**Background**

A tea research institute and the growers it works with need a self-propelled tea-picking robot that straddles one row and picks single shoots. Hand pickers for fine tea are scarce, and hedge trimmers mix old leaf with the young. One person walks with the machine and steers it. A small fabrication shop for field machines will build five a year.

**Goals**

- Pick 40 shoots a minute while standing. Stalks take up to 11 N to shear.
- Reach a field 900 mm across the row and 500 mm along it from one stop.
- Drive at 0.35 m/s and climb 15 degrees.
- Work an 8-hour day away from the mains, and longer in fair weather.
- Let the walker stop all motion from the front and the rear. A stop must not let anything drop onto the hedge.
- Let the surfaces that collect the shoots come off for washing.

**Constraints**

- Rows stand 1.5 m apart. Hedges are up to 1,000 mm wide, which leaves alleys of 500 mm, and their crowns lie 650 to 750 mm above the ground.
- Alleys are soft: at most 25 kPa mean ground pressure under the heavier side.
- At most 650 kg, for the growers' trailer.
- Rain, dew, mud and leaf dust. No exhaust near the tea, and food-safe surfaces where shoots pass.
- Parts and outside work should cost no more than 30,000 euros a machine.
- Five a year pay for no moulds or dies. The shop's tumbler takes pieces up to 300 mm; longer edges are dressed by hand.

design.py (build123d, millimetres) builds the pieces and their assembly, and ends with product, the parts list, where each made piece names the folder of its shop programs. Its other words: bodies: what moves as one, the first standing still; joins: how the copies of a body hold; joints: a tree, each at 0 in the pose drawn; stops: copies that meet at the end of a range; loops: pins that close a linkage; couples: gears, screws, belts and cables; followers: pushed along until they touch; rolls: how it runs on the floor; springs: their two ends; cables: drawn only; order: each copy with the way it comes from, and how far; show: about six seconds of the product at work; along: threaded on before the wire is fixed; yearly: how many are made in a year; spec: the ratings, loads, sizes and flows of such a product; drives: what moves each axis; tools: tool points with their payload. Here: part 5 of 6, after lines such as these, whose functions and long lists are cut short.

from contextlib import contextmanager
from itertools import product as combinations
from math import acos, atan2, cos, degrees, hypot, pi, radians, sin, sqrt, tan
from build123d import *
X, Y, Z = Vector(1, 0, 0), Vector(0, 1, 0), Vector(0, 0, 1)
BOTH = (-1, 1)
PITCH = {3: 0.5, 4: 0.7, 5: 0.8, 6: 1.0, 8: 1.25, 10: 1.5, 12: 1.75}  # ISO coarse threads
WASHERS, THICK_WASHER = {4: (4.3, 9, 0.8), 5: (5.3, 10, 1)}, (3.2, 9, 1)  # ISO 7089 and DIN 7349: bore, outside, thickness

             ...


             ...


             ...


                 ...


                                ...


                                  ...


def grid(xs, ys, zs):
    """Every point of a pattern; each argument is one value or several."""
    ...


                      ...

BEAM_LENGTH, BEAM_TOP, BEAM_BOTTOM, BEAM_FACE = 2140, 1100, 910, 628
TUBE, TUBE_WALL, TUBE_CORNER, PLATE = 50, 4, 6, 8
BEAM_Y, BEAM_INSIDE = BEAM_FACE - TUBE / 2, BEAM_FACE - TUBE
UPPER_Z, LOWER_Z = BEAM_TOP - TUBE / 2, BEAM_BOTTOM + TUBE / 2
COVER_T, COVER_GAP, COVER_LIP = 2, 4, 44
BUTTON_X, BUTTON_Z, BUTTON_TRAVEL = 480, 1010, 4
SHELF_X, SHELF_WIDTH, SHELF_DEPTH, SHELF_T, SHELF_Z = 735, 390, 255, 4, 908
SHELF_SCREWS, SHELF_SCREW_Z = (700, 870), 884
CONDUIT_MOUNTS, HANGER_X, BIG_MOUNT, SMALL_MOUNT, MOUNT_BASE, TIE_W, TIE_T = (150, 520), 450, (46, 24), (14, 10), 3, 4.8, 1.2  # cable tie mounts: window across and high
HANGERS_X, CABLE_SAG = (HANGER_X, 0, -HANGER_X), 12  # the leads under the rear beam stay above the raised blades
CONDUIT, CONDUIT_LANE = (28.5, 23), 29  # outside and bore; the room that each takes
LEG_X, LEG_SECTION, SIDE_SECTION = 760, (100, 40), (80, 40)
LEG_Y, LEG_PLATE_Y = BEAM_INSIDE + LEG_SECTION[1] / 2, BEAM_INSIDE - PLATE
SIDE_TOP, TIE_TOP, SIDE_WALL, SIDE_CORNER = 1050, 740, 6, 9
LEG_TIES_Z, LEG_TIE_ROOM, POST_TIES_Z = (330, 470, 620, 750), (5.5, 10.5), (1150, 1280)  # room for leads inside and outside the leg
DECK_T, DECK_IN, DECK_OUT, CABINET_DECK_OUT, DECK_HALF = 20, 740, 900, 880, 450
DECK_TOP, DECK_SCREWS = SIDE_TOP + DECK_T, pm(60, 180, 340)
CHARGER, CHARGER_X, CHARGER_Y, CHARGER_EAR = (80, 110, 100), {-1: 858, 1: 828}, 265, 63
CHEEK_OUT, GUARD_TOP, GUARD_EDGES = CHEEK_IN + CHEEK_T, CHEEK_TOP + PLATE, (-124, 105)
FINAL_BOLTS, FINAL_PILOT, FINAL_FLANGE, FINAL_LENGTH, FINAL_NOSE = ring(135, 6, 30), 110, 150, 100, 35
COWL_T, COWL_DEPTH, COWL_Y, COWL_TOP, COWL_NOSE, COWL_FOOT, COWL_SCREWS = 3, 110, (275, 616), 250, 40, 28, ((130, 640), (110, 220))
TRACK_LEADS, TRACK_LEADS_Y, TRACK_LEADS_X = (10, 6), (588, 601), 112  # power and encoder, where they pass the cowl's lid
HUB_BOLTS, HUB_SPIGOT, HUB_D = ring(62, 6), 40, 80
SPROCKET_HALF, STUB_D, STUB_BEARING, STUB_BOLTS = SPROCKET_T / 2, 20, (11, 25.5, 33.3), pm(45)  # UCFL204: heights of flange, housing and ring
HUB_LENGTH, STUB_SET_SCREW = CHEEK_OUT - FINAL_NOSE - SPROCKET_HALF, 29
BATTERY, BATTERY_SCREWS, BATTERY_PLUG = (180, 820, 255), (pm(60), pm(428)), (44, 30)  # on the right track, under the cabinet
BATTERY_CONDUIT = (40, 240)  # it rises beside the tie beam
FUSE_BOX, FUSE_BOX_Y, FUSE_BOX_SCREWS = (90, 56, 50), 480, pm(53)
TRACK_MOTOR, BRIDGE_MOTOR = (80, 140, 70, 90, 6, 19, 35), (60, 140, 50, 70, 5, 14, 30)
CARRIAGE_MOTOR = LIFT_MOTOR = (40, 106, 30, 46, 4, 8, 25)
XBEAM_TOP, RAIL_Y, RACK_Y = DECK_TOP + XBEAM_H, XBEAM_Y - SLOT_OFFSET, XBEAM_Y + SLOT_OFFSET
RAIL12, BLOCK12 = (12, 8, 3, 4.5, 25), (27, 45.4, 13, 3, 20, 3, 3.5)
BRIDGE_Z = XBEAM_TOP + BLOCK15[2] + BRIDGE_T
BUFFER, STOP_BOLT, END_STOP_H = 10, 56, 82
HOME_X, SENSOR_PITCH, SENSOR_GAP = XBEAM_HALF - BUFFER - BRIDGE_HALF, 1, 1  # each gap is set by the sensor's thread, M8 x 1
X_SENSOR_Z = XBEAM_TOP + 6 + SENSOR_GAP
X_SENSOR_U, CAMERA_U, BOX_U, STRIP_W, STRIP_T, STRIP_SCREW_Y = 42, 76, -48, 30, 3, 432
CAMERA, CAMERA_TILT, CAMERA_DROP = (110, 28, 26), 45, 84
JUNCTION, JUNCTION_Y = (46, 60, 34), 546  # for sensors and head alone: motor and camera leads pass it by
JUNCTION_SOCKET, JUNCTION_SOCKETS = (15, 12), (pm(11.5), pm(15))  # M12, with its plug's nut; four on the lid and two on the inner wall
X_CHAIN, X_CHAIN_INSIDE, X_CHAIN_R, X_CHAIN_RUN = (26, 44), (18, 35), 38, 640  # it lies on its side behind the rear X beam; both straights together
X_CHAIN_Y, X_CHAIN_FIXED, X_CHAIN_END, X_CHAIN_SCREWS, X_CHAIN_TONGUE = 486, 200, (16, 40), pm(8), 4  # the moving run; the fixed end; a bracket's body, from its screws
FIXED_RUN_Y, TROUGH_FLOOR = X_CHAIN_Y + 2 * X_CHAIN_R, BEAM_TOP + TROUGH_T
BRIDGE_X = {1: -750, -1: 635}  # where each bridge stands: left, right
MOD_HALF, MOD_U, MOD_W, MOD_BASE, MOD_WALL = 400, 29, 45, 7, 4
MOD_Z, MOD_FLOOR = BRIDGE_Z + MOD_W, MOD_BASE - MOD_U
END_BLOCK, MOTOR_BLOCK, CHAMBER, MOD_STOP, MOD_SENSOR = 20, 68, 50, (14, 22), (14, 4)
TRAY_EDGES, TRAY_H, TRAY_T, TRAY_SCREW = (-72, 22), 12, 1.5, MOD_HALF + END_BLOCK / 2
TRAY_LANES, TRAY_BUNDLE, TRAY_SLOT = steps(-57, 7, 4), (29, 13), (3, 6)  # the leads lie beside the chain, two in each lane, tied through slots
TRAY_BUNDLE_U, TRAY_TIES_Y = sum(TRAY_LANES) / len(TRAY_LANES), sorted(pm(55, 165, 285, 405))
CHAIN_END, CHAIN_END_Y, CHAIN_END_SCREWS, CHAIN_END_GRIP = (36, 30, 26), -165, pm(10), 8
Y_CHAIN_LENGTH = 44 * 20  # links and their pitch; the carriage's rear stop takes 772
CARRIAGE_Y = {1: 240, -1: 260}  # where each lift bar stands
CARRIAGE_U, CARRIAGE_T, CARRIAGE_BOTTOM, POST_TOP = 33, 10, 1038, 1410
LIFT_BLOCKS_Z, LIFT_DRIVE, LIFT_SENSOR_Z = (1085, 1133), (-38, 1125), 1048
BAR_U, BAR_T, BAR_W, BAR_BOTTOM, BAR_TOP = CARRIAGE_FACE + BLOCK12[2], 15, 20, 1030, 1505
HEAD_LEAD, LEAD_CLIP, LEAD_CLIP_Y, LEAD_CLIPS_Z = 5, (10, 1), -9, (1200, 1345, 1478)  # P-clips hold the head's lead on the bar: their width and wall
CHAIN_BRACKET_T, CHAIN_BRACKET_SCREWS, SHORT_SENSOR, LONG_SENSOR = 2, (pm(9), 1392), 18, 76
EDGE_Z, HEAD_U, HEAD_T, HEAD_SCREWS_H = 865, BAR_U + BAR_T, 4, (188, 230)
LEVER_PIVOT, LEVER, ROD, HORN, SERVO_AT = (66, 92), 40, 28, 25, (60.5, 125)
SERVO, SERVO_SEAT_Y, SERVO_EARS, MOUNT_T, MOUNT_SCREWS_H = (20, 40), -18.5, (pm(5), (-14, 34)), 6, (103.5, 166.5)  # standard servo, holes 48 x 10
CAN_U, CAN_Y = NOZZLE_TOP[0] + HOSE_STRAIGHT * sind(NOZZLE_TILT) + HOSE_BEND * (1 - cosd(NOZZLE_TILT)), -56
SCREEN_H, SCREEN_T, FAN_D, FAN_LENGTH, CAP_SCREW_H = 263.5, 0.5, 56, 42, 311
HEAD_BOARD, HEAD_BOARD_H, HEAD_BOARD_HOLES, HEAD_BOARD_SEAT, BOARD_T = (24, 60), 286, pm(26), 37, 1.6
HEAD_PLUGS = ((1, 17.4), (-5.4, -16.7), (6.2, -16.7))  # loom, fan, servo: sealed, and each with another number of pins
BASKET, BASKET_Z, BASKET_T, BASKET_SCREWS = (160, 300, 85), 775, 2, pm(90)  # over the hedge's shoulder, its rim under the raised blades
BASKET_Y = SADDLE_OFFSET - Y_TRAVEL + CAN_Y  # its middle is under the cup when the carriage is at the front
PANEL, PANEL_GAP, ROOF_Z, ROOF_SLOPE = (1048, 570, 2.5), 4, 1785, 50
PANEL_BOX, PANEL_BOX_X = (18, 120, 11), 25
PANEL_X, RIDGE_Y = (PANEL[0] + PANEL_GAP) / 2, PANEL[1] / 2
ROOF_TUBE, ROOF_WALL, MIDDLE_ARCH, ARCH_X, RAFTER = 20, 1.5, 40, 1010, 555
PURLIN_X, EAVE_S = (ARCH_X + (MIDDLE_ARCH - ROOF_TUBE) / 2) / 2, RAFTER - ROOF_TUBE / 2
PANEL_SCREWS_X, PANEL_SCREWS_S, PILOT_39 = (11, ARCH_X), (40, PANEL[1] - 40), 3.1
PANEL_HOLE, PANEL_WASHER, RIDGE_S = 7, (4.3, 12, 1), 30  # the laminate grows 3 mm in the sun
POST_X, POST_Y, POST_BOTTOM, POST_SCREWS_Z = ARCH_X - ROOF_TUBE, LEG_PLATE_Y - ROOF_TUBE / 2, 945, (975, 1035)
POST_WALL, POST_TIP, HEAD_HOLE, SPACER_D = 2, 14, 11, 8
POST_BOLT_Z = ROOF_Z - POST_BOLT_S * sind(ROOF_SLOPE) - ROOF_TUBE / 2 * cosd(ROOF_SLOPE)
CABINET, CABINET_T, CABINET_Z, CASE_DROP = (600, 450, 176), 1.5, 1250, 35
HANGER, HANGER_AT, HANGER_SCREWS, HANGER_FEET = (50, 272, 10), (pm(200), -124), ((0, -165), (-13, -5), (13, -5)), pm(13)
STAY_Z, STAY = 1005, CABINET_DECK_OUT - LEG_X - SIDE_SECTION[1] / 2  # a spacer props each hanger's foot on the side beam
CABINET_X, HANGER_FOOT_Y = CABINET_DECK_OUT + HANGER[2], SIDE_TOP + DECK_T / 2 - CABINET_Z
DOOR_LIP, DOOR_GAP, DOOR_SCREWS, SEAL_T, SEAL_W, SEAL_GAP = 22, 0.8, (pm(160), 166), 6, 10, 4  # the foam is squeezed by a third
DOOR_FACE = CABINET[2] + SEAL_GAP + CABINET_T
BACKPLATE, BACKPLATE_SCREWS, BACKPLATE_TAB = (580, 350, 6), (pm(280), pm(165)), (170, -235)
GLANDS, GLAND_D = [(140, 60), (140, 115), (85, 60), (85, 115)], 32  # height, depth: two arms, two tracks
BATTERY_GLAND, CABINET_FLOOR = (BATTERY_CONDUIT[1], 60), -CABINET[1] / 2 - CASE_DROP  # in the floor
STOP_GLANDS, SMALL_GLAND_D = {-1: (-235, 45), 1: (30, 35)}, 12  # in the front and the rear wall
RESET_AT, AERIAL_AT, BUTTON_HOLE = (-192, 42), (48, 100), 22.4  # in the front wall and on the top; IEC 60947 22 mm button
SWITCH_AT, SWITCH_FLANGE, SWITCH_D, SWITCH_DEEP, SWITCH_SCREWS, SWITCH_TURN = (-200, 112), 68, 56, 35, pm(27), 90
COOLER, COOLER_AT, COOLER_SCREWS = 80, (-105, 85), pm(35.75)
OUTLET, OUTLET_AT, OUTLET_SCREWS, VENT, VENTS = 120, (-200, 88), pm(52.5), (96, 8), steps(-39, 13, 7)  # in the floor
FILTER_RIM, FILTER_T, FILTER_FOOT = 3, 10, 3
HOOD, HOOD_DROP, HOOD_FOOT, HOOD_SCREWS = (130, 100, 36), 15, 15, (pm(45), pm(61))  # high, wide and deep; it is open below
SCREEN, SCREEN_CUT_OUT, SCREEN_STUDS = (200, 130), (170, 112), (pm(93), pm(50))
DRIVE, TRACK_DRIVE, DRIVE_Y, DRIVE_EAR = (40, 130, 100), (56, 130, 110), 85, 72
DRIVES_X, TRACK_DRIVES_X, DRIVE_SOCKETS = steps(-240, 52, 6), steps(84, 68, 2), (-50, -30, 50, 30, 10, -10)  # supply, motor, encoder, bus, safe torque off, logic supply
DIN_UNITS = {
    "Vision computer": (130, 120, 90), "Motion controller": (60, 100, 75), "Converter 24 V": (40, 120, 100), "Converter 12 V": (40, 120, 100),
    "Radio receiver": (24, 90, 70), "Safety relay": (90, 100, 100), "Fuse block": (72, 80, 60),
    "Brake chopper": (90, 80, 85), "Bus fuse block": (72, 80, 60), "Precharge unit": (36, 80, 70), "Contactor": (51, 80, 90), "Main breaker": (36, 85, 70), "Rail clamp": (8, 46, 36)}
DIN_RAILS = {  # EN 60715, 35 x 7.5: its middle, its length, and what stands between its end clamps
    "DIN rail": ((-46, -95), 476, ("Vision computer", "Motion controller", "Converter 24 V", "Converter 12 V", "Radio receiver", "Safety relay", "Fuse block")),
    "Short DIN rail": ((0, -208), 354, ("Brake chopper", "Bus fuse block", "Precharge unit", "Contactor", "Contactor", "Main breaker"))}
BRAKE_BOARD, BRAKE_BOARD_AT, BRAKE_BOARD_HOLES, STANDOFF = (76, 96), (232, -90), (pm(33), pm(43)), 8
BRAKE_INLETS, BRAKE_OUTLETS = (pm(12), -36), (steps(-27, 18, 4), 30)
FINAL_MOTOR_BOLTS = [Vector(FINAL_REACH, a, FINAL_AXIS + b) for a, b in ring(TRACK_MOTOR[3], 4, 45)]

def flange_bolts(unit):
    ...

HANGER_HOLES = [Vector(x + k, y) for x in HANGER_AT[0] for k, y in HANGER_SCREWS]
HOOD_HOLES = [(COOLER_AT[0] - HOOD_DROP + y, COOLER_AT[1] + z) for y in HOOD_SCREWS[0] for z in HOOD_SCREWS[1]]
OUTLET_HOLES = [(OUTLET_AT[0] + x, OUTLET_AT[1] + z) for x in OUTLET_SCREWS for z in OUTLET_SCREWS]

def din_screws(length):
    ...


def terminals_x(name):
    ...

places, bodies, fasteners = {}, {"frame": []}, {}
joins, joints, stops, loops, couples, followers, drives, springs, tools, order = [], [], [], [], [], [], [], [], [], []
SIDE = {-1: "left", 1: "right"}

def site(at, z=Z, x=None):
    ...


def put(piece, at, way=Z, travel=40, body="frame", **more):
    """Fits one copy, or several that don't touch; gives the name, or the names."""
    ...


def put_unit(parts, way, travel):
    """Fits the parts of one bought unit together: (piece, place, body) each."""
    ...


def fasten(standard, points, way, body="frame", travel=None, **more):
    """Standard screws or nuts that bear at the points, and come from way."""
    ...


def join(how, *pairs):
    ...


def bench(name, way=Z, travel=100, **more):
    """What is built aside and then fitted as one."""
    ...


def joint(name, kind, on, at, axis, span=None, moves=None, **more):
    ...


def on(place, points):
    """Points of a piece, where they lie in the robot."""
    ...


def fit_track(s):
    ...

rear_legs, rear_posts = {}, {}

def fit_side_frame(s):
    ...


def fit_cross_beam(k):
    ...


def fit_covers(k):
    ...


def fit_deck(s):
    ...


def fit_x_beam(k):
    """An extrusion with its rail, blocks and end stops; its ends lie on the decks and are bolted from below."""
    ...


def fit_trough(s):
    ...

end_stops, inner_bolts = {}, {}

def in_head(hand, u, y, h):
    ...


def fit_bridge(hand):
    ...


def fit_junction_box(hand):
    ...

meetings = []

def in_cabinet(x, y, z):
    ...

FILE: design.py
def fit_cabinet():
    spot = lambda xs, ys, zs: [in_cabinet(*p) for p in grid(xs, ys, zs)]
    flat = lambda x, y, z: site(in_cabinet(x, y, z), X, Y)
    wall, face = CABINET[0] / 2, CABINET_T + BACKPLATE[2]
    door_screws = lambda x: spot(x, [y - CASE_DROP for y in DOOR_SCREWS[0]], DOOR_SCREWS[1])
    put("Cabinet stay", [site((CABINET_DECK_OUT - STAY, y, STAY_Z), X) for y in HANGER_AT[0]], X, 20)
    with bench("cabinet", X, 200):
        case = put("Cabinet", flat(0, -CASE_DROP, 0))
        for k in BOTH:
            join("press", *[(nut, case) for nut in fasten("CLINCH M4", door_screws(k * (wall - CABINET_T)), -Y * k)])
            join("glue", (put("Door shim", site(in_cabinet(k * wall, -CASE_DROP, DOOR_SCREWS[1]), Y * k, Z), Y * k, 10), case))
        join("press", *[(nut, case) for nut in fasten("CLINCH M4", [in_cabinet(wall - CABINET_T, y, z) for y, z in HOOD_HOLES], -Y)])
        join("press", *[(nut, case) for nut in fasten("CLINCH M4", [in_cabinet(x, CABINET_FLOOR + CABINET_T, z) for x, z in OUTLET_HOLES], Z)])
        with bench("backplate", X, 200):
            put("Backplate", flat(0, 0, CABINET_T))
            put("Servo drive", [flat(x, DRIVE_Y, face) for x in DRIVES_X], X)
            put("Track drive", [flat(x, DRIVE_Y, face) for x in TRACK_DRIVES_X], X)
            fasten("ISO4762 M4x8", spot(DRIVES_X + TRACK_DRIVES_X, [DRIVE_Y + k for k in pm(DRIVE_EAR)], face + 2.5), X)
            for piece, ((middle, y), length, row) in DIN_RAILS.items():
                rail, x = put(piece, flat(middle, y, face), X), middle - length / 2 + 1
                fasten("ISO4762 M4x6", spot([middle + k for k in din_screws(length)], y, face + 1), X)
                for name in ("Rail clamp", *row, "Rail clamp"):
                    join("clamp", (put(name, flat(x + DIN_UNITS[name][0] / 2, y, face), Y, middle + length / 2 - x + 10), rail))
                    x += DIN_UNITS[name][0]
            posts = [p + Vector(BRAKE_BOARD_AT) for p in grid(*BRAKE_BOARD_HOLES, face)]
            put("Standoff", [flat(*p) for p in posts], X, 10)
            put("Brake board", flat(*BRAKE_BOARD_AT, face + STANDOFF), X, 20)
            fasten("ISO4762 M3x6", [in_cabinet(*p) + X * (STANDOFF + BOARD_T) for p in posts], X)
        fasten("ISO7380 M5x8", spot(*BACKPLATE_SCREWS, 0), -X)
        put("Cabinet hanger", [flat(x, HANGER_AT[1], -HANGER[2]) for x in HANGER_AT[0]], -X)
        fasten("ISO7380 M5x20", [in_cabinet(p.X, p.Y, -HANGER[2]) for p in HANGER_HOLES], -X)
        for piece, row in (("Conduit gland", GLANDS[:2]), ("Gland", GLANDS[2:])):
            put(piece, [site(in_cabinet(wall, y, z), Y) for y, z in row], Y, 15)
        put("Gland nut", [site(in_cabinet(wall - CABINET_T, y, z), -Y) for y, z in GLANDS], -Y, 10)
        floor = in_cabinet(BATTERY_GLAND[0], CABINET_FLOOR, BATTERY_GLAND[1])
        put("Conduit gland", site(floor, -Z), -Z, 15)
        put("Gland nut", floor + Z * CABINET_T, Z, 10)
        for k in BOTH:
            put("Small gland", site(in_cabinet(k * wall, *STOP_GLANDS[k]), Y * k), Y * k, 15)
            put("Small gland nut", site(in_cabinet(k * (wall - CABINET_T), *STOP_GLANDS[k]), -Y * k), -Y * k, 10)
        put("Reset button", site(in_cabinet(-wall, *RESET_AT), -Y), -Y, 25)
        put("Button nut", site(in_cabinet(CABINET_T - wall, *RESET_AT), Y), Y, 20)
        top = in_cabinet(AERIAL_AT[0], CABINET[1] / 2 - CASE_DROP, AERIAL_AT[1])
        put("Aerial", top, Z, 15)
        put("Small gland nut", site(top - Z * CABINET_T, -Z), -Z, 10)
        put("Cooler", site(in_cabinet(wall - CABINET_T, *COOLER_AT), -Y, X), X, 150, path=[Y * -4, X * 150])
        put("Inlet filter", site(in_cabinet(wall, *COOLER_AT), Y, X), Y, 15)
        fasten("ISO7380 M4x16", spot(wall + FILTER_FOOT, [COOLER_AT[0] + k for k in COOLER_SCREWS], [COOLER_AT[1] + k for k in COOLER_SCREWS]), Y)
        put("Cooler hood", site(in_cabinet(wall + HOOD[2], COOLER_AT[0] - HOOD_DROP, COOLER_AT[1]), -Y, Z), Y, 40)
        fasten("ISO7380 M4x8", [in_cabinet(wall + CABINET_T, y, z) for y, z in HOOD_HOLES], Y)
        put("Outlet filter", site(in_cabinet(OUTLET_AT[0], CABINET_FLOOR, OUTLET_AT[1]), -Z, Y), -Z, 15)
        fasten("ISO7380 M4x10", [in_cabinet(x, CABINET_FLOOR - FILTER_FOOT, z) for x, z in OUTLET_HOLES], -Z)
        seat = site(in_cabinet(-wall, *SWITCH_AT), -Y, X)
        switch, knob = put_unit([("Main switch", seat, "frame"), ("Main switch knob", seat, "main switch")], -Y, 60)
        fasten("ISO7380 M4x16", on(seat, grid(SWITCH_SCREWS, SWITCH_SCREWS, 6)), -Y)
        fasten("ISO10511 M4", on(seat, grid(SWITCH_SCREWS, SWITCH_SCREWS, -CABINET_T)), Y, path=[Y * 60, X * 120])
    joint("main switch", "hinge", "frame", seat.position, -Y, (0, SWITCH_TURN), holds_by=[knob, switch])
    stops.extend({"joint": "main switch", "at": at, "between": [knob, switch]} for at in (0, SWITCH_TURN))
    fasten("ISO4762 M6x25", spot([x + k for x in HANGER_AT[0] for k in HANGER_FEET], HANGER_FOOT_Y, CABINET_T) + spot(HANGER_AT[0], STAY_Z - CABINET_Z, CABINET_T), X)
    with bench("door", X, 60):
        door = put("Cabinet door", site(in_cabinet(0, -CASE_DROP, DOOR_FACE), -X, Y))
        join("glue", (put("Door seal", site(in_cabinet(0, -CASE_DROP, DOOR_FACE - CABINET_T), -X, Y), -X), door))
        put("Touch panel", flat(0, -CASE_DROP, DOOR_FACE), X)
        fasten("ISO4032 M4", spot(SCREEN_STUDS[0], [y - CASE_DROP for y in SCREEN_STUDS[1]], DOOR_FACE - CABINET_T), -X)
    for k in BOTH:
        fasten("ISO7380 M4x8", door_screws(k * (wall + CABINET_T + DOOR_GAP)), Y * k)


# ---- Roof
def roof_face(k):
    """The underside of the panels on the front (-1), top (0) or rear (1) face; y runs along the slope."""
    down = Vector(0, k * cosd(ROOF_SLOPE), -sind(ROOF_SLOPE)) if k else Y
    top = Vector(0, k * RIDGE_Y, ROOF_Z) if k else Vector(0, -RIDGE_Y, ROOF_Z)
    return top, down, Vector(0, k * sind(ROOF_SLOPE), cosd(ROOF_SLOPE)) if k else Z


def on_roof(k, x, s, above=0):
    top, down, up = roof_face(k)
    return top + X * x + down * s + up * above


def fit_roof():
    half = ROOF_TUBE / 2
    for s in BOTH:
        for k in BOTH:
            post = put("Roof post", site((s * POST_X, k * POST_Y, POST_BOLT_Z), Z, X * k), -Y * k, 20)
            fasten("ISO4762 M6x10", grid(s * POST_X, k * (POST_Y + half - POST_WALL), POST_SCREWS_Z), -Y * k, travel=35)
        rear_posts[s] = post
    with bench("roof frame", Z, 150):
        arches, purlins = {}, {}
        for x in (0, -ARCH_X, ARCH_X):
            arches[x, 0] = put("Roof tie" if x else "Middle tie", site((x, 0, ROOF_Z - half), Y, -X))
            for k in BOTH:
                _, down, up = roof_face(k)
                arches[x, k] = put("Rafter" if x else "Middle rafter", site(on_roof(k, x, 0, -half), down, up.cross(down)), down)
                join("weld", (arches[x, k], arches[x, 0]))
        for k, s in ((-1, EAVE_S), (1, EAVE_S), (-1, RIDGE_S), (1, RIDGE_S), (0, RIDGE_S), (0, PANEL[1] - RIDGE_S)):
            up = roof_face(k)[2]
            for x in pm(ARCH_X):
                purlin = put("Purlin", site(on_roof(k, x / ARCH_X * PURLIN_X, s, -half), X, up.cross(X)), up)
                join("weld", (purlin, arches[x, k]), (purlin, arches[0, k]))
                purlins.setdefault((x, k), []).append(purlin)
    for s in BOTH:
        out, washer = X * s, WASHERS[5][2]
        outer, inner = (grid(s * x, pm(POST_Y), POST_BOLT_Z) for x in (ARCH_X + half, POST_X - half))
        put("Spacer", [site(p, out) for p in inner], out, 45)
        fasten("ISO7089 M5", outer, out)
        fasten("ISO4762 M5x50", [p + out * washer for p in outer], out)
        fasten("ISO7089 M5", inner, -out)
        fasten("ISO10511 M5", [p - out * washer for p in inner], -out, travel=14)
    for k in (0, -1, 1):
        up = roof_face(k)[2]
        panels = put("Solar panel", [site(on_roof(k, s * PANEL_X, RIDGE_Y), up, X * s) for s in BOTH], up, 30)
        for x, panel in zip(pm(ARCH_X), panels):  # bonded all round with polyurethane, whose 2 mm bead is left out
            join("glue", *[(panel, tube) for tube in (*purlins[x, k], arches[x, k], arches[0, k])])
        seats = [on_roof(k, x, s, PANEL[2]) for x in pm(*PANEL_SCREWS_X) for s in PANEL_SCREWS_S]
        put("Panel washer", [site(p, up) for p in seats], up, 10)
        fasten("TAPPING 3.9x9.5", [p + up * PANEL_WASHER[2] for p in seats], up)


def fit_cable_ties():
    def mount(piece, at, way, screw="ISO7380 M4x8", along=X):
        put(piece, site(at, way, along), way, 15)
        fasten(screw, [Vector(at) + way * MOUNT_BASE], way)

    for x in CONDUIT_MOUNTS:
        mount("Conduit mount", (x, BEAM_INSIDE, LOWER_Z), -Y)
    mount("Small tie mount", (CONDUIT_MOUNTS[1], -BEAM_INSIDE, LOWER_Z), Y)
    mount("Battery conduit mount", (LEG_X + SIDE_SECTION[1] / 2, BATTERY_CONDUIT[1], TIE_TOP - SIDE_SECTION[0] / 2), X, along=Z)
    for x in HANGERS_X:
        mount("Big tie mount", (x, BEAM_Y, BEAM_BOTTOM), -Z)
    for s in BOTH:
        mount("Small tie mount", on_roof(1, s * PURLIN_X, EAVE_S, -ROOF_TUBE), -roof_face(1)[2], "TAPPING 3.9x9.5")
        join("tie", *[(tie, rear_legs[s]) for tie in put("Leg tie", grid(s * (LEG_X + (LEG_TIE_ROOM[1] - LEG_TIE_ROOM[0]) / 2), LEG_Y, LEG_TIES_Z), None, in_place="tied")])
        join("tie", *[(tie, rear_posts[s]) for tie in put("Post tie", grid(s * (POST_X - 3.25), POST_Y, POST_TIES_Z), None, in_place="tied")])


def fit_robot():
    for s in BOTH:
        fit_track(s)
    battery = Vector(LEG_X, 0, GUARD_TOP)
    put("Battery", battery)
    fasten("ISO4762 M8x12", [battery + p for p in grid(*BATTERY_SCREWS, 4)], Z)
    put("Charger fuse box", battery + Y * FUSE_BOX_Y)
    fasten("ISO4762 M5x12", [battery + p for p in grid(FUSE_BOX_SCREWS, FUSE_BOX_Y, 4)], Z)
    for s in BOTH:
        fit_side_frame(s)
    for k in BOTH:
        fit_cross_beam(k)
    for s in BOTH:
        fit_deck(s)
    for k in BOTH:
        fit_x_beam(k)
    for hand in (1, -1):
        fit_bridge(hand)
        fit_trough(-hand)
        fit_junction_box(hand)
    stops.extend({"joint": name, "at": meet, "between": [inner_bolts[hand], inner_bolts[-hand]]} for name, meet, hand in meetings)
    fit_cabinet()
    for k in BOTH:
        fit_covers(k)
    gusset = -(LEG_Y + LEG_SECTION[1] / 2 + PLATE)
    shelf = put("Shelf", site((SHELF_X, gusset, SHELF_Z), -Z, X), -Y)
    fasten("ISO4762 M6x12", grid(SHELF_SCREWS, gusset - SHELF_T, SHELF_SCREW_Z), -Y)
    join("rests", (put("Laptop", (SHELF_X, gusset - SHELF_DEPTH / 2 - 6, SHELF_Z), Z), shelf))
    fit_roof()
    fit_cable_ties()
    for s in BOTH:
        put("Basket", site((s * (DECK_IN - BASKET[0] / 2), BASKET_Y, BASKET_Z), Z, X * s), path=[Z * -28, X * s * 520])
        put("Thumb screw", [site(p, -Z) for p in grid(s * LEG_X, [BASKET_Y + y for y in BASKET_SCREWS], SIDE_TOP - SIDE_SECTION[0] - BASKET_T)], path=[Z * -30, X * s * 400])


fit_robot()


# ======== Electrics
# Rail        source                                       rating       feeds
# solar       two 100 W panels in series on each face      40 V, 5 A    one MPPT charger a face; each charger's lead has a 10 A fuse at the battery's end
# 48 V        battery, its fuse, main switch and breaker   63 A         through 10 A the 24 V converter, through 6 A the 12 V one; through two contactors in series, the drive bus
# drive bus   48 V, precharged across the second contactor 63 A         a fuse each: track drives 30 A, servo drives 15 A, brake chopper 10 A; precharge unit 3 A on both sides
# 24 V        converter; 186 W of its 240 are taken        10 A         a fuse each: computer and touch panel 4 A, controller 1 A, sensors and pulses 1 A, radio and cooler 1 A,
#                                                                       the drives' logic 3 A, safety relay with contactor coils and brakes 5 A
# 12 V        converter                                    20 A         through 6 A, each head board: fan 2 A, and through a relay contact too, a 6 V regulator for the cutter servo, 3 A at stall
# 5 V         the computer's USB ports                     0.9 A each   cameras
# While it charges, the drive bus feeds only its bleed resistors, 1 W: through 22 ohm its 10 mF pass 90% of the supply in 0.6 s and settle at 99%.
#
# Load                           driver or input                         cable
# track motors, 19 A, 57 A peak  track drives, 20 A, 60 A peak           own power (4 x 2.5 mm2 and the brake's pair) and encoder cables, down the leg and into the cowl
# bridge motors, 10 A            servo drives, 12 A, 36 A peak           power and encoder cables in one length: conduit, X chain, chain tray
# carriage motors, 4 A           servo drives                            likewise
# lift motors, 4 A               servo drives                            on through the Y chain, then the orange power lead and an encoder cable
# eight spring brakes, 24 V      brake board: an outlet a track or arm   a pair in each motor's power lead
# cutter servos, fans            head board, 24 V pulses cut to 4.3 V    from the junction box through chain tray, Y chain and a free loop, then clipped to the lift bar
# home sensors, three an arm     controller inputs                       to the junction box, then the X chain and the conduit
# cameras                        vision computer                         in one length through the X chain and the conduit
# radio remote                   controller: drive and steering          own lead; the aerial stands on the cabinet
# stop buttons, radio stop       safety relay, two channels              own cables
# A stop at once opens both cutters' 12 V and has the controller brake all axes and run the fans on for 2 s, which empties the hoses. After 0.3 s the relay drops both contactors, the drives'
# safe torque off and the brakes' 24 V. Only the reset button ends it, and only if the mirror contacts show both contactors open.
# The chopper's thermostat drops both contactors too.
# The 48 V supply lines have a wire for each pole; every other lead holds all its cores and is drawn as one line
cables = []
BLACK_CABLE, ORANGE_CABLE, RED_CABLE = "black rubber", "#e2571c rubber", "red rubber"
BRIDGE_LEADS, SMALL_LEADS, CAMERA_LEAD, BOX_LEAD, SENSOR_LEAD = (7, 5), (6, 5), 5, 4, 3  # power and encoder of the motors
ARM_LOOM = (*BRIDGE_LEADS, *SMALL_LEADS, *SMALL_LEADS, BOX_LEAD, CAMERA_LEAD, BOX_LEAD)  # then 12 V, camera and signals: half the conduit's bore, a third of the X chain's


def course(body, corners, r):
    """Points and directions along straights that meet in arcs of radius r."""
    corners = [Vector(p) for p in corners]
    legs = [b - a for a, b in zip(corners, corners[1:])]
    ways = [leg.normalized() for leg in legs]
    points = [[body, corners[0], ways[0]]]
    for k, corner in enumerate(corners[1:-1]):
        setback = r * tand(ways[k].get_angle(ways[k + 1]) / 2)
        points += [[body, corner - ways[k] * setback, ways[k]], [body, corner + ways[k + 1] * setback, ways[k + 1]]]
    points.append([body, corners[-1], ways[-1]])
    return [point for point, before in zip(points, [None, *points]) if before is None or (point[1] - before[1]).length > 0.5]


def cable(d, *stretches, finish=BLACK_CABLE):
    cables.append({"d": d, "finish": finish, "through": [point for stretch in stretches for point in stretch]})


def lead(d, corners, body="frame", finish=BLACK_CABLE, r=None):
    cable(d, course(body, corners, r or 3.3 * d), finish=finish)


def socket(piece, number, unit, which):
    """The mouth of a motor's power (0) or encoder (1) socket."""
    return on(places[piece][number], [(0, unit[0] / 2 + 10, unit[1] * (0.58, 0.88)[which])])[0]


def gland(number, across=0, up=0, out=0):
    """A point on a gland's axis, so far outside the cabinet's rear wall."""
    y, z = GLANDS[number]
    return in_cabinet(CABINET[0] / 2 + out, y + up, z + across)


def wire_arm(hand):
    side, x0, y0, number = SIDE[-hand], BRIDGE_X[hand], CARRIAGE_Y[hand], (1 - hand) // 2
    bridge, carriage, lift = (f"{side} {name}" for name in ("bridge", "carriage", "lift"))
    b = lambda u, y, z: Vector(x0 + hand * u, y, z)
    c = lambda u, y, z: b(u, y0 + y, z)
    h = lambda u, y, height: in_head(hand, u, y, height)

    # conduit from the cabinet along the rear beam to its middle, and up to the X chain's fixed end
    lane, run_z, beside, chain_z = 425, LOWER_Z - hand * CONDUIT_LANE / 2, BEAM_INSIDE - MOUNT_BASE - CONDUIT_LANE / 2, TROUGH_FLOOR + X_CHAIN[1] / 2
    start, fixed = gland(1 - number, out=5), lambda x: Vector(-hand * (X_CHAIN_FIXED + x), FIXED_RUN_Y, chain_z)
    rise = [(40, beside, run_z), (-110, FIXED_RUN_Y, chain_z)] if hand > 0 else [(30, beside, run_z), (30, FIXED_RUN_Y, chain_z)]
    lead(CONDUIT[0], [start, (start.X, lane, start.Z), (start.X, lane, run_z), (720, 505, run_z), (580, beside, run_z), *rise, fixed(X_CHAIN_END[0])], r=86)

    # the X chain slides in the trough: a link chain whose bight moves at half speed, drawn as a round cable
    near, far = fixed(X_CHAIN_END[1]), b(BOX_U - X_CHAIN_END[1], X_CHAIN_Y, chain_z)
    bight = (near.X + far.X - hand * X_CHAIN_RUN) / 2 - hand * X_CHAIN_R
    cable(X_CHAIN[0], [["frame", near, X * -hand]], course(bridge, [near, (bight, near.Y, chain_z), (bight, far.Y, chain_z), far], X_CHAIN_R)[1:])
    mouth = lambda row, rear, u=BOX_U - X_CHAIN_END[0]: b(u, X_CHAIN_Y + (4 if rear else -4), chain_z + 15.5 - 6.5 * row)

    # the junction box takes 12 V and signals from the X chain, and the bridge's two sensors from above
    lid = BRIDGE_Z + STRIP_T + JUNCTION[2]
    box = lambda inner, rear, z=lid + JUNCTION_SOCKET[1]: b(BOX_U + JUNCTION_SOCKETS[0][inner], JUNCTION_Y + JUNCTION_SOCKETS[1][rear], z)
    for n, y in enumerate(JUNCTION_SOCKETS[1]):
        u, inlet = 22 + 8 * n, (JUNCTION_Y + y, lid - JUNCTION[2] / 2)
        lead(BOX_LEAD, [mouth(3 + n, 1), mouth(3 + n, 1, u), b(u, *inlet), b(BOX_U + JUNCTION[0] / 2 + JUNCTION_SOCKET[1], *inlet)], bridge)
    over = lid + 34
    into_box = lambda u, y, rear: [b(u, y, over), (box(0, rear).X, y, over), box(0, rear, over), box(0, rear)]
    lead(SENSOR_LEAD, [b(X_SENSOR_U, RACK_Y, X_SENSOR_Z + LONG_SENSOR), b(X_SENSOR_U, RACK_Y, over), *into_box(X_SENSOR_U, JUNCTION_Y - 40, 0)], bridge)
    u, z = MOD_SENSOR[0], MOD_Z + MOD_SENSOR[1]
    lead(SENSOR_LEAD, [b(u, MOD_HALF - STOP_BOLT + SENSOR_GAP + LONG_SENSOR, z), b(u, JUNCTION_Y - 15, z), *into_box(u, JUNCTION_Y + 40, 1)], bridge)
    eye, out = on(places["Stereo camera"][number], [(0, 0, CAMERA[2] / 2)])[0], CAMERA_U + CAMERA[0] / 2
    lead(CAMERA_LEAD, [b(out, eye.Y, eye.Z), b(out + 20, eye.Y, eye.Z), b(out + 20, 456, BRIDGE_Z), b(out - 25, X_CHAIN_Y - 4, BRIDGE_Z - 10), mouth(3, 0, 50), mouth(3, 0)], bridge)

    # eight leads lie tied in the chain tray: the carriage motor's under the bridge motor's, and beside them four that turn into the Y chain
    tray_z, end, last_tie = MOD_Z + MOD_W + TRAY_T, CHAIN_END[1] / 2, TRAY_TIES_Y[1] - TIE_W

    def in_tray(lane, d, under, y):
        """From the X chain or the junction box to y; under is the lead that it lies on."""
        u, z, rear = TRAY_LANES[lane], tray_z + under + d / 2, under > 0
        start = [mouth(lane, rear), mouth(lane, rear, 9 * lane - 8)] if lane < 3 else [box(1, rear)]
        return [*start, b(u, start[0].Y, z), b(u, y, z)]

    def into_chain(lane, d, under):
        front, z = CHAIN_END_Y - end, tray_z + under + d / 2
        u, y = (4, front - 34) if lane < 3 else (-3, front - 27)
        lead(d, [*in_tray(lane, d, under, y), b(u, y, z), b(u, front, z)], bridge, r=(u - TRAY_LANES[lane]) / 2)

    for which in (0, 1):
        d, plug = SMALL_LEADS[which], socket("Carriage motor", number, CARRIAGE_MOTOR, which)
        u, z = (-3, 3.5)[which], tray_z + MOUNT_BASE + 6.5
        lead(d, [*in_tray(which, d, 0, last_tie - 15 + 4 * which), b(u, 30 - TRAY_SCREW, z), b(u, plug.Y, z), b(u, plug.Y, plug.Z)], bridge)
        plug = socket("Bridge motor", number, BRIDGE_MOTOR, which)
        lead(BRIDGE_LEADS[which], [*in_tray(which, BRIDGE_LEADS[which], d, last_tie - 22 + 8 * which), plug + Y * 32, plug], bridge)
        into_chain(2, d, which * SMALL_LEADS[0])
    into_chain(3, HEAD_LEAD, 0)
    into_chain(3, SENSOR_LEAD, HEAD_LEAD)

    # the Y chain, drawn like the X chain, simplified; and what hangs on the carriage
    low, high = tray_z + CHAIN_END[2] / 2 + 1.5, POST_TOP + CHAIN_END[2] / 2
    near, far, r = b(0, CHAIN_END_Y + end, low), c(0, end, high), (high - low) / 2
    bight = (near.Y + far.Y + Y_CHAIN_LENGTH - pi * r) / 2 + r
    cable(24, [[bridge, near, Y]], course(carriage, [near, b(0, bight, low), b(0, bight, high), far], r)[1:])
    outside = TRAY_EDGES[0] - 16
    for which, (d, finish) in enumerate(zip(SMALL_LEADS, (ORANGE_CABLE, BLACK_CABLE))):
        plug, u = socket("Lift motor", number, LIFT_MOTOR, which), outside - 12 * which
        lead(d, [c(-CHAIN_END[0] / 2, -8 * which, high + 8 * which), c(u, -8 * which, high + 8 * which), c(u, -96, MOD_Z + 40), (plug.X, y0 - 96, plug.Z), plug], carriage, finish)
    tail = BAR_U - RAIL12[1] - SENSOR_GAP - SHORT_SENSOR
    lead(SENSOR_LEAD, [c(tail, 0, LIFT_SENSOR_Z), c(tail - 10, 0, LIFT_SENSOR_Z), c(tail - 10, 0, DECK_TOP + 16), c(outside, 9, DECK_TOP + 16), c(outside, 9, high - 6), c(-CHAIN_END[0] / 2, 9, high - 6)], carriage)

    # a free loop of 375 from the chain's end to the top of the lift bar, which are 240 apart at the lowest lift; from there on the lead is clipped and doesn't flex
    face = CAN_Y - HEAD_BOARD_SEAT - BOARD_T
    plug = lambda k, out=0: h(CAN_U, face - out, HEAD_BOARD_H + HEAD_PLUGS[k][1]) + X * HEAD_PLUGS[k][0]
    u, entry = HEAD_U + LEAD_CLIP[1] + HEAD_LEAD / 2, plug(0, 16)
    loop = [[carriage, c(0, -end, high), -Y], [carriage, c(20, -135, high + 72), Z], [carriage, c(50, -70, BAR_TOP + 60), Vector(hand * 0.4, 1, 0).normalized()]]
    cable(HEAD_LEAD, loop, course(lift, [c(u, LEAD_CLIP_Y, LEAD_CLIPS_Z[-1] + 15), c(u, LEAD_CLIP_Y, entry.Z), b(u, entry.Y, entry.Z), entry, plug(0)], 15.5))
    fan, aside = h(CAN_U + 9, CAN_Y - 3.75, SCREEN_H + SCREEN_T + FAN_LENGTH), plug(1, 11) - X * 21
    lead(3, [fan, fan + Z * 28, (aside.X, aside.Y, fan.Z + 28), aside, plug(1, 11), plug(1)], lift)
    u, height = SERVO_AT[0], SERVO_AT[1] - 5
    lead(3, [plug(2), plug(2, 14), plug(2, 14) - Z * 50, h(u, -80, 175), h(u, -80, height), h(u, SERVO_SEAT_Y - 27, height)], lift)


def wire_frame():
    def slack(d, y, sag):
        """Through the hangers under the rear beam, from right to left."""
        z, span = BEAM_BOTTOM - MOUNT_BASE - BIG_MOUNT[1] + d / 2, HANGER_X / 2 - 20
        bays = [(middle + x, y, z - sag * (1 - (x / span) ** 2)) for middle in (HANGER_X / 2, -HANGER_X / 2) for x in steps(span, -span / 2, 5)]
        return [(HANGER_X + 70, y, z), *bays, (-HANGER_X - 50, y, z)]

    def down_leg(s, side, d, y, top, bottom):
        """Under the ties on the left (-1) or right (1) side of a rear leg."""
        return grid(s * LEG_X + side * (LEG_SECTION[0] + d + 0.4) / 2, y, (top, bottom))

    # battery: a conduit rises from it to the cabinet's floor; inside, plus goes through the main switch to the breaker, and minus straight to it
    floor = lambda x=0, y=0, z=BATTERY_GLAND[1]: in_cabinet(BATTERY_GLAND[0] + x, CABINET_FLOOR + y, z)
    plug = Vector(*BATTERY_CONDUIT, GUARD_TOP + BATTERY[2] + BATTERY_PLUG[1]) + X * LEG_X
    lead(CONDUIT[0], [plug, (plug.X, plug.Y, TIE_TOP + 95), floor(y=-122), floor(y=-5)], r=86)
    stud = lambda k, off=0: in_cabinet(off + SWITCH_DEEP + 12 - CABINET[0] / 2, SWITCH_AT[0] + 14 * k, SWITCH_AT[1])
    lead(8, [floor(-4.2, -5), floor(-4.2, 46), floor(-4.2, 46, 150), stud(-1, 110) + X * 38, stud(-1, 40), stud(-1)], finish=RED_CABLE)
    lead(8, [stud(1), stud(1, 40), stud(1, 110) + X * 26, terminal("Main breaker", 0, -1, 138), terminal("Main breaker", 0, -1)], finish=RED_CABLE)
    lead(8, [floor(4.2, -5), floor(4.2, 34), floor(4.2, 34, 120), terminal("Main breaker", 3, -1, 120), terminal("Main breaker", 3, -1)])

    # the track motors' leads are tied down the outside of the rear legs, and enter the cowls under the last tie
    for number, s in enumerate(BOTH):
        for which, (d, y, a) in enumerate(zip(TRACK_LEADS, TRACK_LEADS_Y, (-3.5, 5.5))):
            plug, drive = socket("Track motor", number, TRACK_MOTOR, which), drive_socket(TRACK_DRIVES_X[number], TRACK_DRIVE, which + 1)
            lane, mouth = drive + X * (35 - 8 * which - 12 * number * (1 - which)), gland(2 + number, a)
            way = [drive, lane, (lane.X, 215, lane.Z), gland(2 + number, a, 0, -38), (mouth.X, 362, mouth.Z), (mouth.X, 362, 887 - 14 * number - 11 * which)]
            leg, x, z = down_leg(s, s, d, y, 778 + 8 * which, LEG_TIES_Z[0] - 32), s * (LEG_X + TRACK_LEADS_X), COWL_TOP - 30 - 12 * which
            if s < 0:
                beam = slack(d, 594 + 9 * which, CABLE_SAG - 4 * which)
                way += [(700, 480 + 10 * which, beam[0][2]), *beam, (-640, 552, 878 + 12 * which), (leg[0].X - 12 * which, 552, 838 + 12 * which)]
            lead(d, [*way, *leg, (x, y, LEG_TIES_Z[0] - 38), (x, y, z), (x, (520, 360)[which], z), (plug.X, plug.Y, z), plug], r=3.1 * TRACK_LEADS[0] if which == 0 else 24)
    for n, k in enumerate(BOTH):
        y, z = STOP_GLANDS[k]
        mouth, end = in_cabinet(k * (CABINET[0] / 2 + 45), y, z), Vector(-k * BUTTON_X, k * (BEAM_FACE + COVER_T - 40), BUTTON_Z)
        inside = [terminal("Safety relay", 1, k), terminal("Safety relay", 1, k, 145), in_cabinet(*((-170, -245), (200, -10))[n], 145), mouth - Y * k * 85]
        beside, ahead = -BEAM_INSIDE + MOUNT_BASE + 5.5, 6 - LEG_PLATE_Y  # it goes round the basket's way out
        way = [(900, ahead, mouth.Z), (900, ahead, LOWER_Z - 20), (610, ahead, LOWER_Z - 20), (560, beside, LOWER_Z), (500, beside, LOWER_Z), (end.X, -555, 965)] if k < 0 else \
              [(mouth.X, mouth.Y, 887), (700, 468, 885), *slack(5, 584, CABLE_SAG / 2), (-525, 555, 895), (end.X, 555, 965)]
        lead(5, [*inside, mouth, *way, (end.X, k * 555, BUTTON_Z), end])

    # solar: the two panels of a face in series; its lead goes over the rear eave, along the purlin and down a post to a charger
    box = lambda k, s, end, out=0, aside=0: on_roof(k, s * (PANEL_BOX_X + aside), RIDGE_Y + end * (PANEL_BOX[1] / 2 + out), 8)
    for k in (-1, 0, 1):
        lead(4, [box(k, -1, 1), box(k, -1, 1, 35), box(k, 1, 1, 35), box(k, 1, 1)], r=PANEL_BOX_X)
    port = lambda s, y, x=0, z=990: Vector(s * (CHARGER_X[s] + x), y + CHARGER[1] / 2, z)

    def from_eave(x, s, lane, above=8):
        post, under = s * (POST_X - ROOF_TUBE / 2 - 3.2), -ROOF_TUBE - MOUNT_BASE - 6.5
        return [on_roof(1, x, PANEL[1] + 24, above), on_roof(1, x, PANEL[1] + 24, -42), *[on_roof(1, far, EAVE_S + lane, under) for far in (x + s * 50, post - s * 30)],
                (post, POST_Y + lane, POST_TIES_Z[1] + 25), (post, POST_Y + lane, 1000)]

    coil, middle, high = 130, RIDGE_Y + 5, 14  # the spare length lies coiled on the front slope
    turns = [on_roof(-1, x * (coil - 2 * n) - 10, middle + s * (coil - 2 * n), 7 + 6 * (n // 4)) for n, (x, s) in enumerate([(1, -1), (1, 1), (-1, 1), (-1, -1)] * 2)][:-1]
    ridges = [on_roof(0, 0, s, high) for s in (-high * tand(ROOF_SLOPE / 2), PANEL[1] + high * tand(ROOF_SLOPE / 2))]
    front = port(-1, -CHARGER_Y)
    cable(6, course("frame", [box(-1, -1, -1), on_roof(-1, -PANEL_BOX_X, middle - coil, 7), on_roof(-1, 0, middle - coil, 7)], 20)[:-1],
          course("frame", [on_roof(-1, 8, middle - coil, 7), *turns, on_roof(-1, 2 - coil, middle - 10, 13)], coil - 26),
          course("frame", [on_roof(-1, -70, middle - 150, 19), on_roof(-1, 0, 50, high), *ridges, *from_eave(0, -1, -3.3, high), (-800, 450, 1000), (-800, -120, 1000), front + Y * 45, front], 20))
    lead(6, [box(0, -1, -1), box(0, -1, -1, 35), box(0, -1, -1, 35, 45), on_roof(0, -70, PANEL[1] + 3.7, 8), *from_eave(-70, -1, 3.3), port(-1, CHARGER_Y + 120), port(-1, CHARGER_Y)])
    lead(6, [box(1, 1, -1), box(1, 1, -1, 35), box(1, 1, -1, 35, 45), *from_eave(70, 1, 0), port(1, CHARGER_Y + 160), port(1, CHARGER_Y)])
    fuses = lambda x, y, above=0: Vector(LEG_X + x, FUSE_BOX_Y + y, GUARD_TOP + FUSE_BOX[2] + above)
    for n, (s, y) in enumerate(((1, CHARGER_Y), (-1, CHARGER_Y), (-1, -CHARGER_Y))):
        start, lane, low = port(s, y, 20, 968), 590 + 8 * n, fuses(22 * (n - 1), 8, 60 - 8 * n)
        leg = down_leg(1, -1, 5, lane, 800, low.Z)
        if s > 0:
            way = [start + Y * 40, (start.X, start.Y + 40, 860), (leg[0].X, 555, 845)]
        else:
            beam = slack(5, lane + 13, CABLE_SAG - 3 * n)[::-1]
            way = [start + Y * 80] if y > 0 else [start + Y * 90, (-800, 0, 975), (-800, 380, 975)]
            way += [(-790, 475 + 20 * n, 925), (-630, 555, 905 + 6 * n), *beam, (640, lane, beam[-1][2] - 20)]
        lead(5, [start, *way, *leg, (leg[0].X, 555, low.Z), low, fuses(22 * (n - 1), 8)])
    charging = Vector(LEG_X, BATTERY[1] / 2 + 16, GUARD_TOP + BATTERY[2] - 50)
    lead(10, [fuses(0, -14), (charging.X, FUSE_BOX_Y - 14, charging.Z), charging])

def terminal(name, index, side, height=None):
    """A terminal in the upper (1) or lower (-1) row of a unit on a rail, or a point over it."""
    piece, _, copy = name.partition("-")
    _, high, deep = DIN_UNITS[piece]
    point = on(places[piece][int(copy or 1) - 1], [(terminals_x(piece)[index], side * (high / 2 - 8), deep - 18)])[0]
    return Vector(CABINET_X + height, point.Y, point.Z) if height else point


def drive_socket(x, size, which):
    """A drive's supply (0), motor (1), encoder (2), bus (3), safe torque off (4) or logic supply (5) socket."""
    return in_cabinet(x, DRIVE_Y + DRIVE_SOCKETS[which], CABINET_T + BACKPLATE[2] + size[2] + 10)


def wire_cabinet():
    over = lambda p, height: Vector(CABINET_X + height, p.Y, p.Z)

    def jumper(d, a, b, height, finish=BLACK_CABLE):
        lead(d, [a, over(a, height), over(b, height), b], finish=finish)

    def links(d, height, *pairs, finish=BLACK_CABLE):
        for n, (a, b) in enumerate(pairs):
            jumper(d, terminal(*a), terminal(*b), height + (d + 0.2) * (n % 3), finish)

    board = lambda x, y: in_cabinet(BRAKE_BOARD_AT[0] + x, BRAKE_BOARD_AT[1] + y, CABINET_T + BACKPLATE[2] + STANDOFF + BOARD_T)
    chain = lambda which: [drive_socket(x, TRACK_DRIVE, which) for x in TRACK_DRIVES_X[::-1]] + [drive_socket(x, DRIVE, which) for x in DRIVES_X[::-1]]
    first, second, relay, breaker, chopper, precharge = "Contactor-2", "Contactor-1", "Safety relay", "Main breaker", "Brake chopper", "Precharge unit"
    fuses, bus, controller = "Fuse block", "Bus fuse block", "Motion controller"  # the fuses' ways 0 and 1 are bridged below, 4 and 5 above, and 6 to 11 above

    # the drive bus: the first contactor closes, the resistor charges the drives, and then the second closes. Every 48 V wire ahead of a fuse is 10 mm2
    links(6, 100, ((breaker, 0, 1), (first, 0, 1)), ((first, 0, -1), (second, 0, -1)), ((second, 0, 1), (bus, 4, -1)), finish=RED_CABLE)
    links(6, 95, ((breaker, 1, 1), (fuses, 0, -1)), ((second, 1, 1), (fuses, 2, -1)), ((first, 1, -1), (fuses, 3, -1)), finish=RED_CABLE)
    links(3, 126, ((fuses, 2, 1), (precharge, 1, 1)), ((fuses, 3, 1), (precharge, 0, 1)), finish=RED_CABLE)
    links(5, 147, ((bus, 0, 1), (chopper, 3, 1)), finish=RED_CABLE)
    for way, supply in enumerate(chain(0)[::-1], 1):
        jumper(4 if way <= len(DRIVES_X) else 5, terminal(bus, way, 1), supply - Z * 5, 149, RED_CABLE)
    start, supplies = terminal(breaker, 3, 1), [p + Z * 5 for p in chain(0)]
    lead(6, [start, over(start, 162), over(supplies[0] + Y * 4, 162), supplies[0] + Y * 4])
    for a, b in zip(supplies, supplies[1:]):
        jumper(6, a - Y * 4, b + Y * 4, 167)

    # both converters stand ahead of the contactors
    links(4, 135, ((fuses, 1, 1), ("Converter 12 V", 2, 1)), ((fuses, 0, 1), ("Converter 24 V", 2, 1)), finish=RED_CABLE)
    links(5, 106, (("Converter 12 V", 2, -1), ("Converter 24 V", 2, -1)), (("Converter 24 V", 2, -1), (chopper, 5, 1)), ((breaker, 2, 1), ("Converter 12 V", 2, -1)))

    # the heads' 12 V passes a fuse each, and the cutters' share a contact of the safety relay too
    links(5, 139, (("Converter 12 V", 0, 1), (fuses, 4, 1)), (("Converter 24 V", 0, 1), (fuses, 6, 1)))
    links(4, 122, *[((fuses, 4 + n, -1), (relay, 4 - n, -1)) for n in (0, 1)])
    for contact in (3, 4):  # the fan's core leaves the arm's lead here and passes the contact by
        jumper(3, terminal(relay, contact, -1) + Z * 5, terminal(relay, contact, 1) + Y * 5, 117)

    # 24 V and the signals
    links(3, 136, ((fuses, 6, -1), ("Vision computer", 9, -1)), ((fuses, 7, -1), (controller, 1, -1)), ((fuses, 8, -1), (controller, 2, -1)), ((fuses, 9, -1), ("Radio receiver", 1, -1)))
    links(3, 133, (("Vision computer", 8, -1), (controller, 0, -1)), (("Radio receiver", 0, -1), (controller, 3, -1)))
    for which, end in ((3, (controller, 0, 1)), (4, (relay, 5, 1)), (5, (fuses, 10, -1))):
        sockets = chain(which)
        for a, b in zip(sockets, sockets[1:]):
            jumper(3, a - Y * 4, b + Y * 4, 139)
        jumper(3, terminal(*end), sockets[-1] - Y * 4 if which == 3 else sockets[0] + Y * 4, 149)
    jumper(3, terminal(controller, 4, -1), board(BRAKE_INLETS[0][1], BRAKE_INLETS[1]), 145)
    pairs = [p - Z * 7 for p in chain(1)]  # the brakes' pairs leave the power leads at the motor sockets
    for outlet, row in zip(BRAKE_OUTLETS[0], (pairs[5:], pairs[2:5], pairs[1:2], pairs[:1])):
        jumper(3, board(outlet, BRAKE_OUTLETS[1]), row[0] + Y * 6, 141)
        for a, b in zip(row, row[1:]):
            jumper(3, a - Y * 6, b + Y * 6, 138)
    cooler, screen = in_cabinet(CABINET[0] / 2 - CABINET_T - 12, COOLER_AT[0], COOLER_AT[1] + COOLER / 2), in_cabinet(-60, -40, DOOR_FACE - 30)
    jumper(3, terminal(fuses, 9, -1), cooler, 151)
    computer, radio = terminal("Vision computer", 7, 1), terminal("Radio receiver", 1, 1)
    lead(3, [computer, over(computer, 130), over(screen, 130), screen])
    lead(3, [radio, over(radio, AERIAL_AT[1]), *[in_cabinet(AERIAL_AT[0], y, AERIAL_AT[1]) for y in (-10, CABINET[1] / 2 - CASE_DROP - 9)]])

    # the stop circuit: each contactor's lead holds its coil and its mirror contact, and the second's coil waits for the precharge unit
    links(3, 110, ((fuses, 11, -1), (relay, 2, 1)), ((relay, 0, 1), (controller, 3, 1)), (("Radio receiver", 0, -1), (relay, 0, -1)),
          ((relay, 5, -1), (chopper, 6, 1)), ((chopper, 6, -1), (first, 3, -1)), ((chopper, 6, -1), (precharge, 0, -1)), ((precharge, 2, -1), (second, 3, -1)))
    jumper(3, terminal(relay, 6, -1), board(BRAKE_INLETS[0][0], BRAKE_INLETS[1]), 112)
    reset = lambda x: in_cabinet(x - CABINET[0] / 2, *RESET_AT)
    lead(3, [reset(18), reset(80), in_cabinet(-200, -160, 127), terminal(relay, 2, -1, 127), terminal(relay, 2, -1)])

    # each arm's loom, to its conduit
    for number in (0, 1):
        ends = [drive_socket(x, DRIVE, which) for x in DRIVES_X[3 * number:3 * number + 3] for which in (1, 2)]
        ends += [terminal(relay, 3 + number, 1), terminal("Vision computer", number, 1), terminal(controller, 1 + number, 1)]
        for n, (d, end, (a, b)) in enumerate(zip(ARM_LOOM, ends, [(0, 0), *ring(17, len(ends) - 1)])):
            height, gather = 146 if n >= 6 else 156 + 7 * (n // 2), CABINET_Z + GLANDS[number][0] + 5 * n - 20 * number
            up = [(CABINET_X + height, end.Y, gather)] if n >= 6 else []
            lead(d, [end, over(end, height), *up, (CABINET_X + height, 195, gather), gland(1 - number, a, b, -32), gland(1 - number, a, b, 5)])


for hand in (1, -1):
    wire_arm(hand)
wire_frame()
wire_cabinet()

# ======== Pieces
BLUE, BLACK, PALE, ALUMINIUM, STEEL, MOTOR, WHITE = "#1565d8 paint", "black paint", "#d5d9da paint", "aluminium", "steel", "#1c1c1e plastic", "#e6eae6 paint"
S235, S355, DC01, C45, AL6061, AL6063, AL5052 = "mild steel S235", "structural steel S355", "steel DC01", "steel C45", "aluminium 6061-T6", "aluminium 6063-T6", "aluminium 5052-H32"


def made(material, finish, *names):
    return {name: {"folder": name.lower().replace(" ", "_"), "material": material, "finish": finish} for name in names}


def bought(what, finish, grams, material="steel", threads=(), **more):
    return {"bought": what, "finish": finish, "material": material, "grams": grams, **({"threads": list(threads)} if threads else {}), **more}


def tapped(d, depth, points, way=-Z, male=False, pitch=None):
    return [{"male": male, "d": d, "pitch": pitch or PITCH[d], "from": Vector(p), "to": Vector(p) + way * depth} for p in points]


def stud(d, length, points=((0, 0, 0),), way=-Z, pitch=None):
    return tapped(d, length, points, way, True, pitch)


def motor_pair(name, what, grams):
    return {f"{name} motor": bought(what, MOTOR, grams * 0.75, "aluminium"), f"{name} rotor": bought(what, STEEL, grams * 0.25)}


def reducer_set(name, what, finish, grams, unit, motor):
    threads = tapped(unit[4], 2.5 * unit[4], level(flange_bolts(unit), 0), Z) + tapped(motor[4], 2.5 * motor[4], level(flange_bolts(motor), unit[1]))
    return {name: bought(what, finish, grams * 0.65, "aluminium", threads), f"{name} output": bought(what, STEEL, grams * 0.2), f"{name} input": bought(what, STEEL, grams * 0.15)}


def block_threads(size):
    return tapped(size[5], size[6], grid(pm(size[4] / 2), pm(size[4] / 2), size[2]))


FINAL_DRIVE, BALL_SCREW, CUTTER_SERVO = "right-angle planetary gearbox 115 with flange output and clamp hub input, 80:1, 300 N m peak", "ball screw 12 x 20 with flanged nut and finished ends", "brushless standard servo 6 V, 1.5 N m rated, 3.8 N m and 3 A at stall, steel gears, IP67, with aluminium horn"
DUCTED_FAN, BELT_IDLER, STOP_BUTTON = "ducted fan 50 mm with brushless motor and driver, 12 V 24 W, 0.9 kPa", "belt idler 22 x 10 on ball bearings, with M6 stud", "emergency stop button 22 mm, latching, two break contacts 24 V 6 A"
LIFT_BELT, FLANGED_BEARING, STUB_UNIT = "open timing belt HTD 3M x 9", "flanged ball bearing F608-2RS", "flange bearing unit UCFL204, triple-lip seals"
MAIN_SWITCH, SENSOR = "battery isolator switch 48 V 100 A, panel mount, with detents", "inductive sensor M8 x 1, 24 V PNP, 3 mm on all metals"
pieces = {
    **made(S235, BLUE, "Upper tube", "Lower tube", "Beam end", "Leg", "Leg head", "Gusset", "Shelf gusset", "Foot", "Side beam", "Tie beam", "Track cheek", "Inner cheek", "Cheek lug", "Track guard", "Tension lug",
           "Left cowl", "Right cowl"),
    **made(DC01, BLUE, "Beam cover", "Button cover"),
    **made(S235, "#45434a paint", "Shelf"),
    **made(DC01, PALE, "Cabinet", "Cabinet door", "Cooler hood"),
    **made(S235, BLACK, "Rafter", "Middle rafter", "Roof tie", "Middle tie", "Purlin"),
    **made(S235, "zinc steel", "Tension block", "Axle sleeve", "Idler disc", "Cabinet hanger", "Box strip", "Camera strip", "Striker bracket"),
    **made(C45, "zinc steel", "Roller", "Idler hub", "Sprocket hub", "Axle"),
    **made("wear steel 450 HB", BLACK, "Sprocket"),
    **made(C45, "blackened steel", "Pinion"),
    **made(AL6063, ALUMINIUM, "X beam", "Module profile", "Roof post"),
    **made(AL6061, ALUMINIUM, "Deck", "Cabinet deck", "End stop", "Front plate", "Rear plate", "Bridge bracket", "End block", "Motor block", "Saddle", "Carriage plate", "Lift bar", "Belt clamp",
           "Head plate", "Servo mount", "Slider guide", "Slider", "Jaw", "Jaw link", "Rod", "Lever", "Backplate"),
    **made(AL5052, ALUMINIUM, "Module cover", "Chain tray", "Chain bracket", "Left trough", "Right trough", "Basket", "Door shim"),
    **made("stainless steel 420", "#3a3a36 steel", "Lower blade", "Upper blade"),
    **made("stainless steel 304", "stainless steel", "Screen", "Sieve"),
    **made("stainless spring steel 301", "stainless steel", "Lid spring"),
    **made("resin", WHITE, "Nozzle", "Left canister", "Right canister", "Canister bracket", "Fan cap", "Cup collar", "Lid"),
    **made("copolyester", "clear", "Cup"),
    **made("acrylic", "white plastic", "Placard"),
    **made("rubber EPDM", "white rubber", "Gasket"),  # a food grade
    **made("foam", "black foam", "Door seal"),
    **made("FR4", "green", "Head board", "Brake board"),
    "Rubber track": bought("rubber track 150 x 60 x 46 with steel cores", "black rubber", 16000, "rubber"),
    "Final drive": bought(FINAL_DRIVE, ALUMINIUM, 5600, "steel", tapped(6, 15, FINAL_MOTOR_BOLTS, -X)),
    "Final drive output": bought(FINAL_DRIVE, STEEL, 2300, "steel", tapped(8, 19, level(HUB_BOLTS, -FINAL_NOSE), Z)),
    "Final drive input": bought(FINAL_DRIVE, STEEL, 400),
    "Flange bearing": bought(STUB_UNIT, "#2f4a3c paint", 380, "cast iron"),
    "Flange bearing ring": bought(STUB_UNIT, STEEL, 90, "steel", tapped(6, 4.8, [(STUB_D / 2, 0, STUB_SET_SCREW)], X)),
    "Wheel seal": bought("shaft seal DIN 3760 AS 26 x 42 x 7, NBR, with dust lip", "black rubber", 9, "rubber"),
    **motor_pair("Track", "servo motor 80 flange, 48 V 750 W, 2.39 N m, IP67, with encoder and spring brake", 3600),
    **motor_pair("Bridge", "servo motor 60 flange, 48 V 400 W, 1.27 N m, with absolute encoder and spring brake 1.3 N m", 1700),
    **motor_pair("Carriage", "servo motor 40 flange, 48 V 150 W, 0.48 N m, with absolute encoder and holding brake", 760),
    **motor_pair("Lift", "servo motor 40 flange, 48 V 150 W, 0.48 N m, with absolute encoder and holding brake", 760),
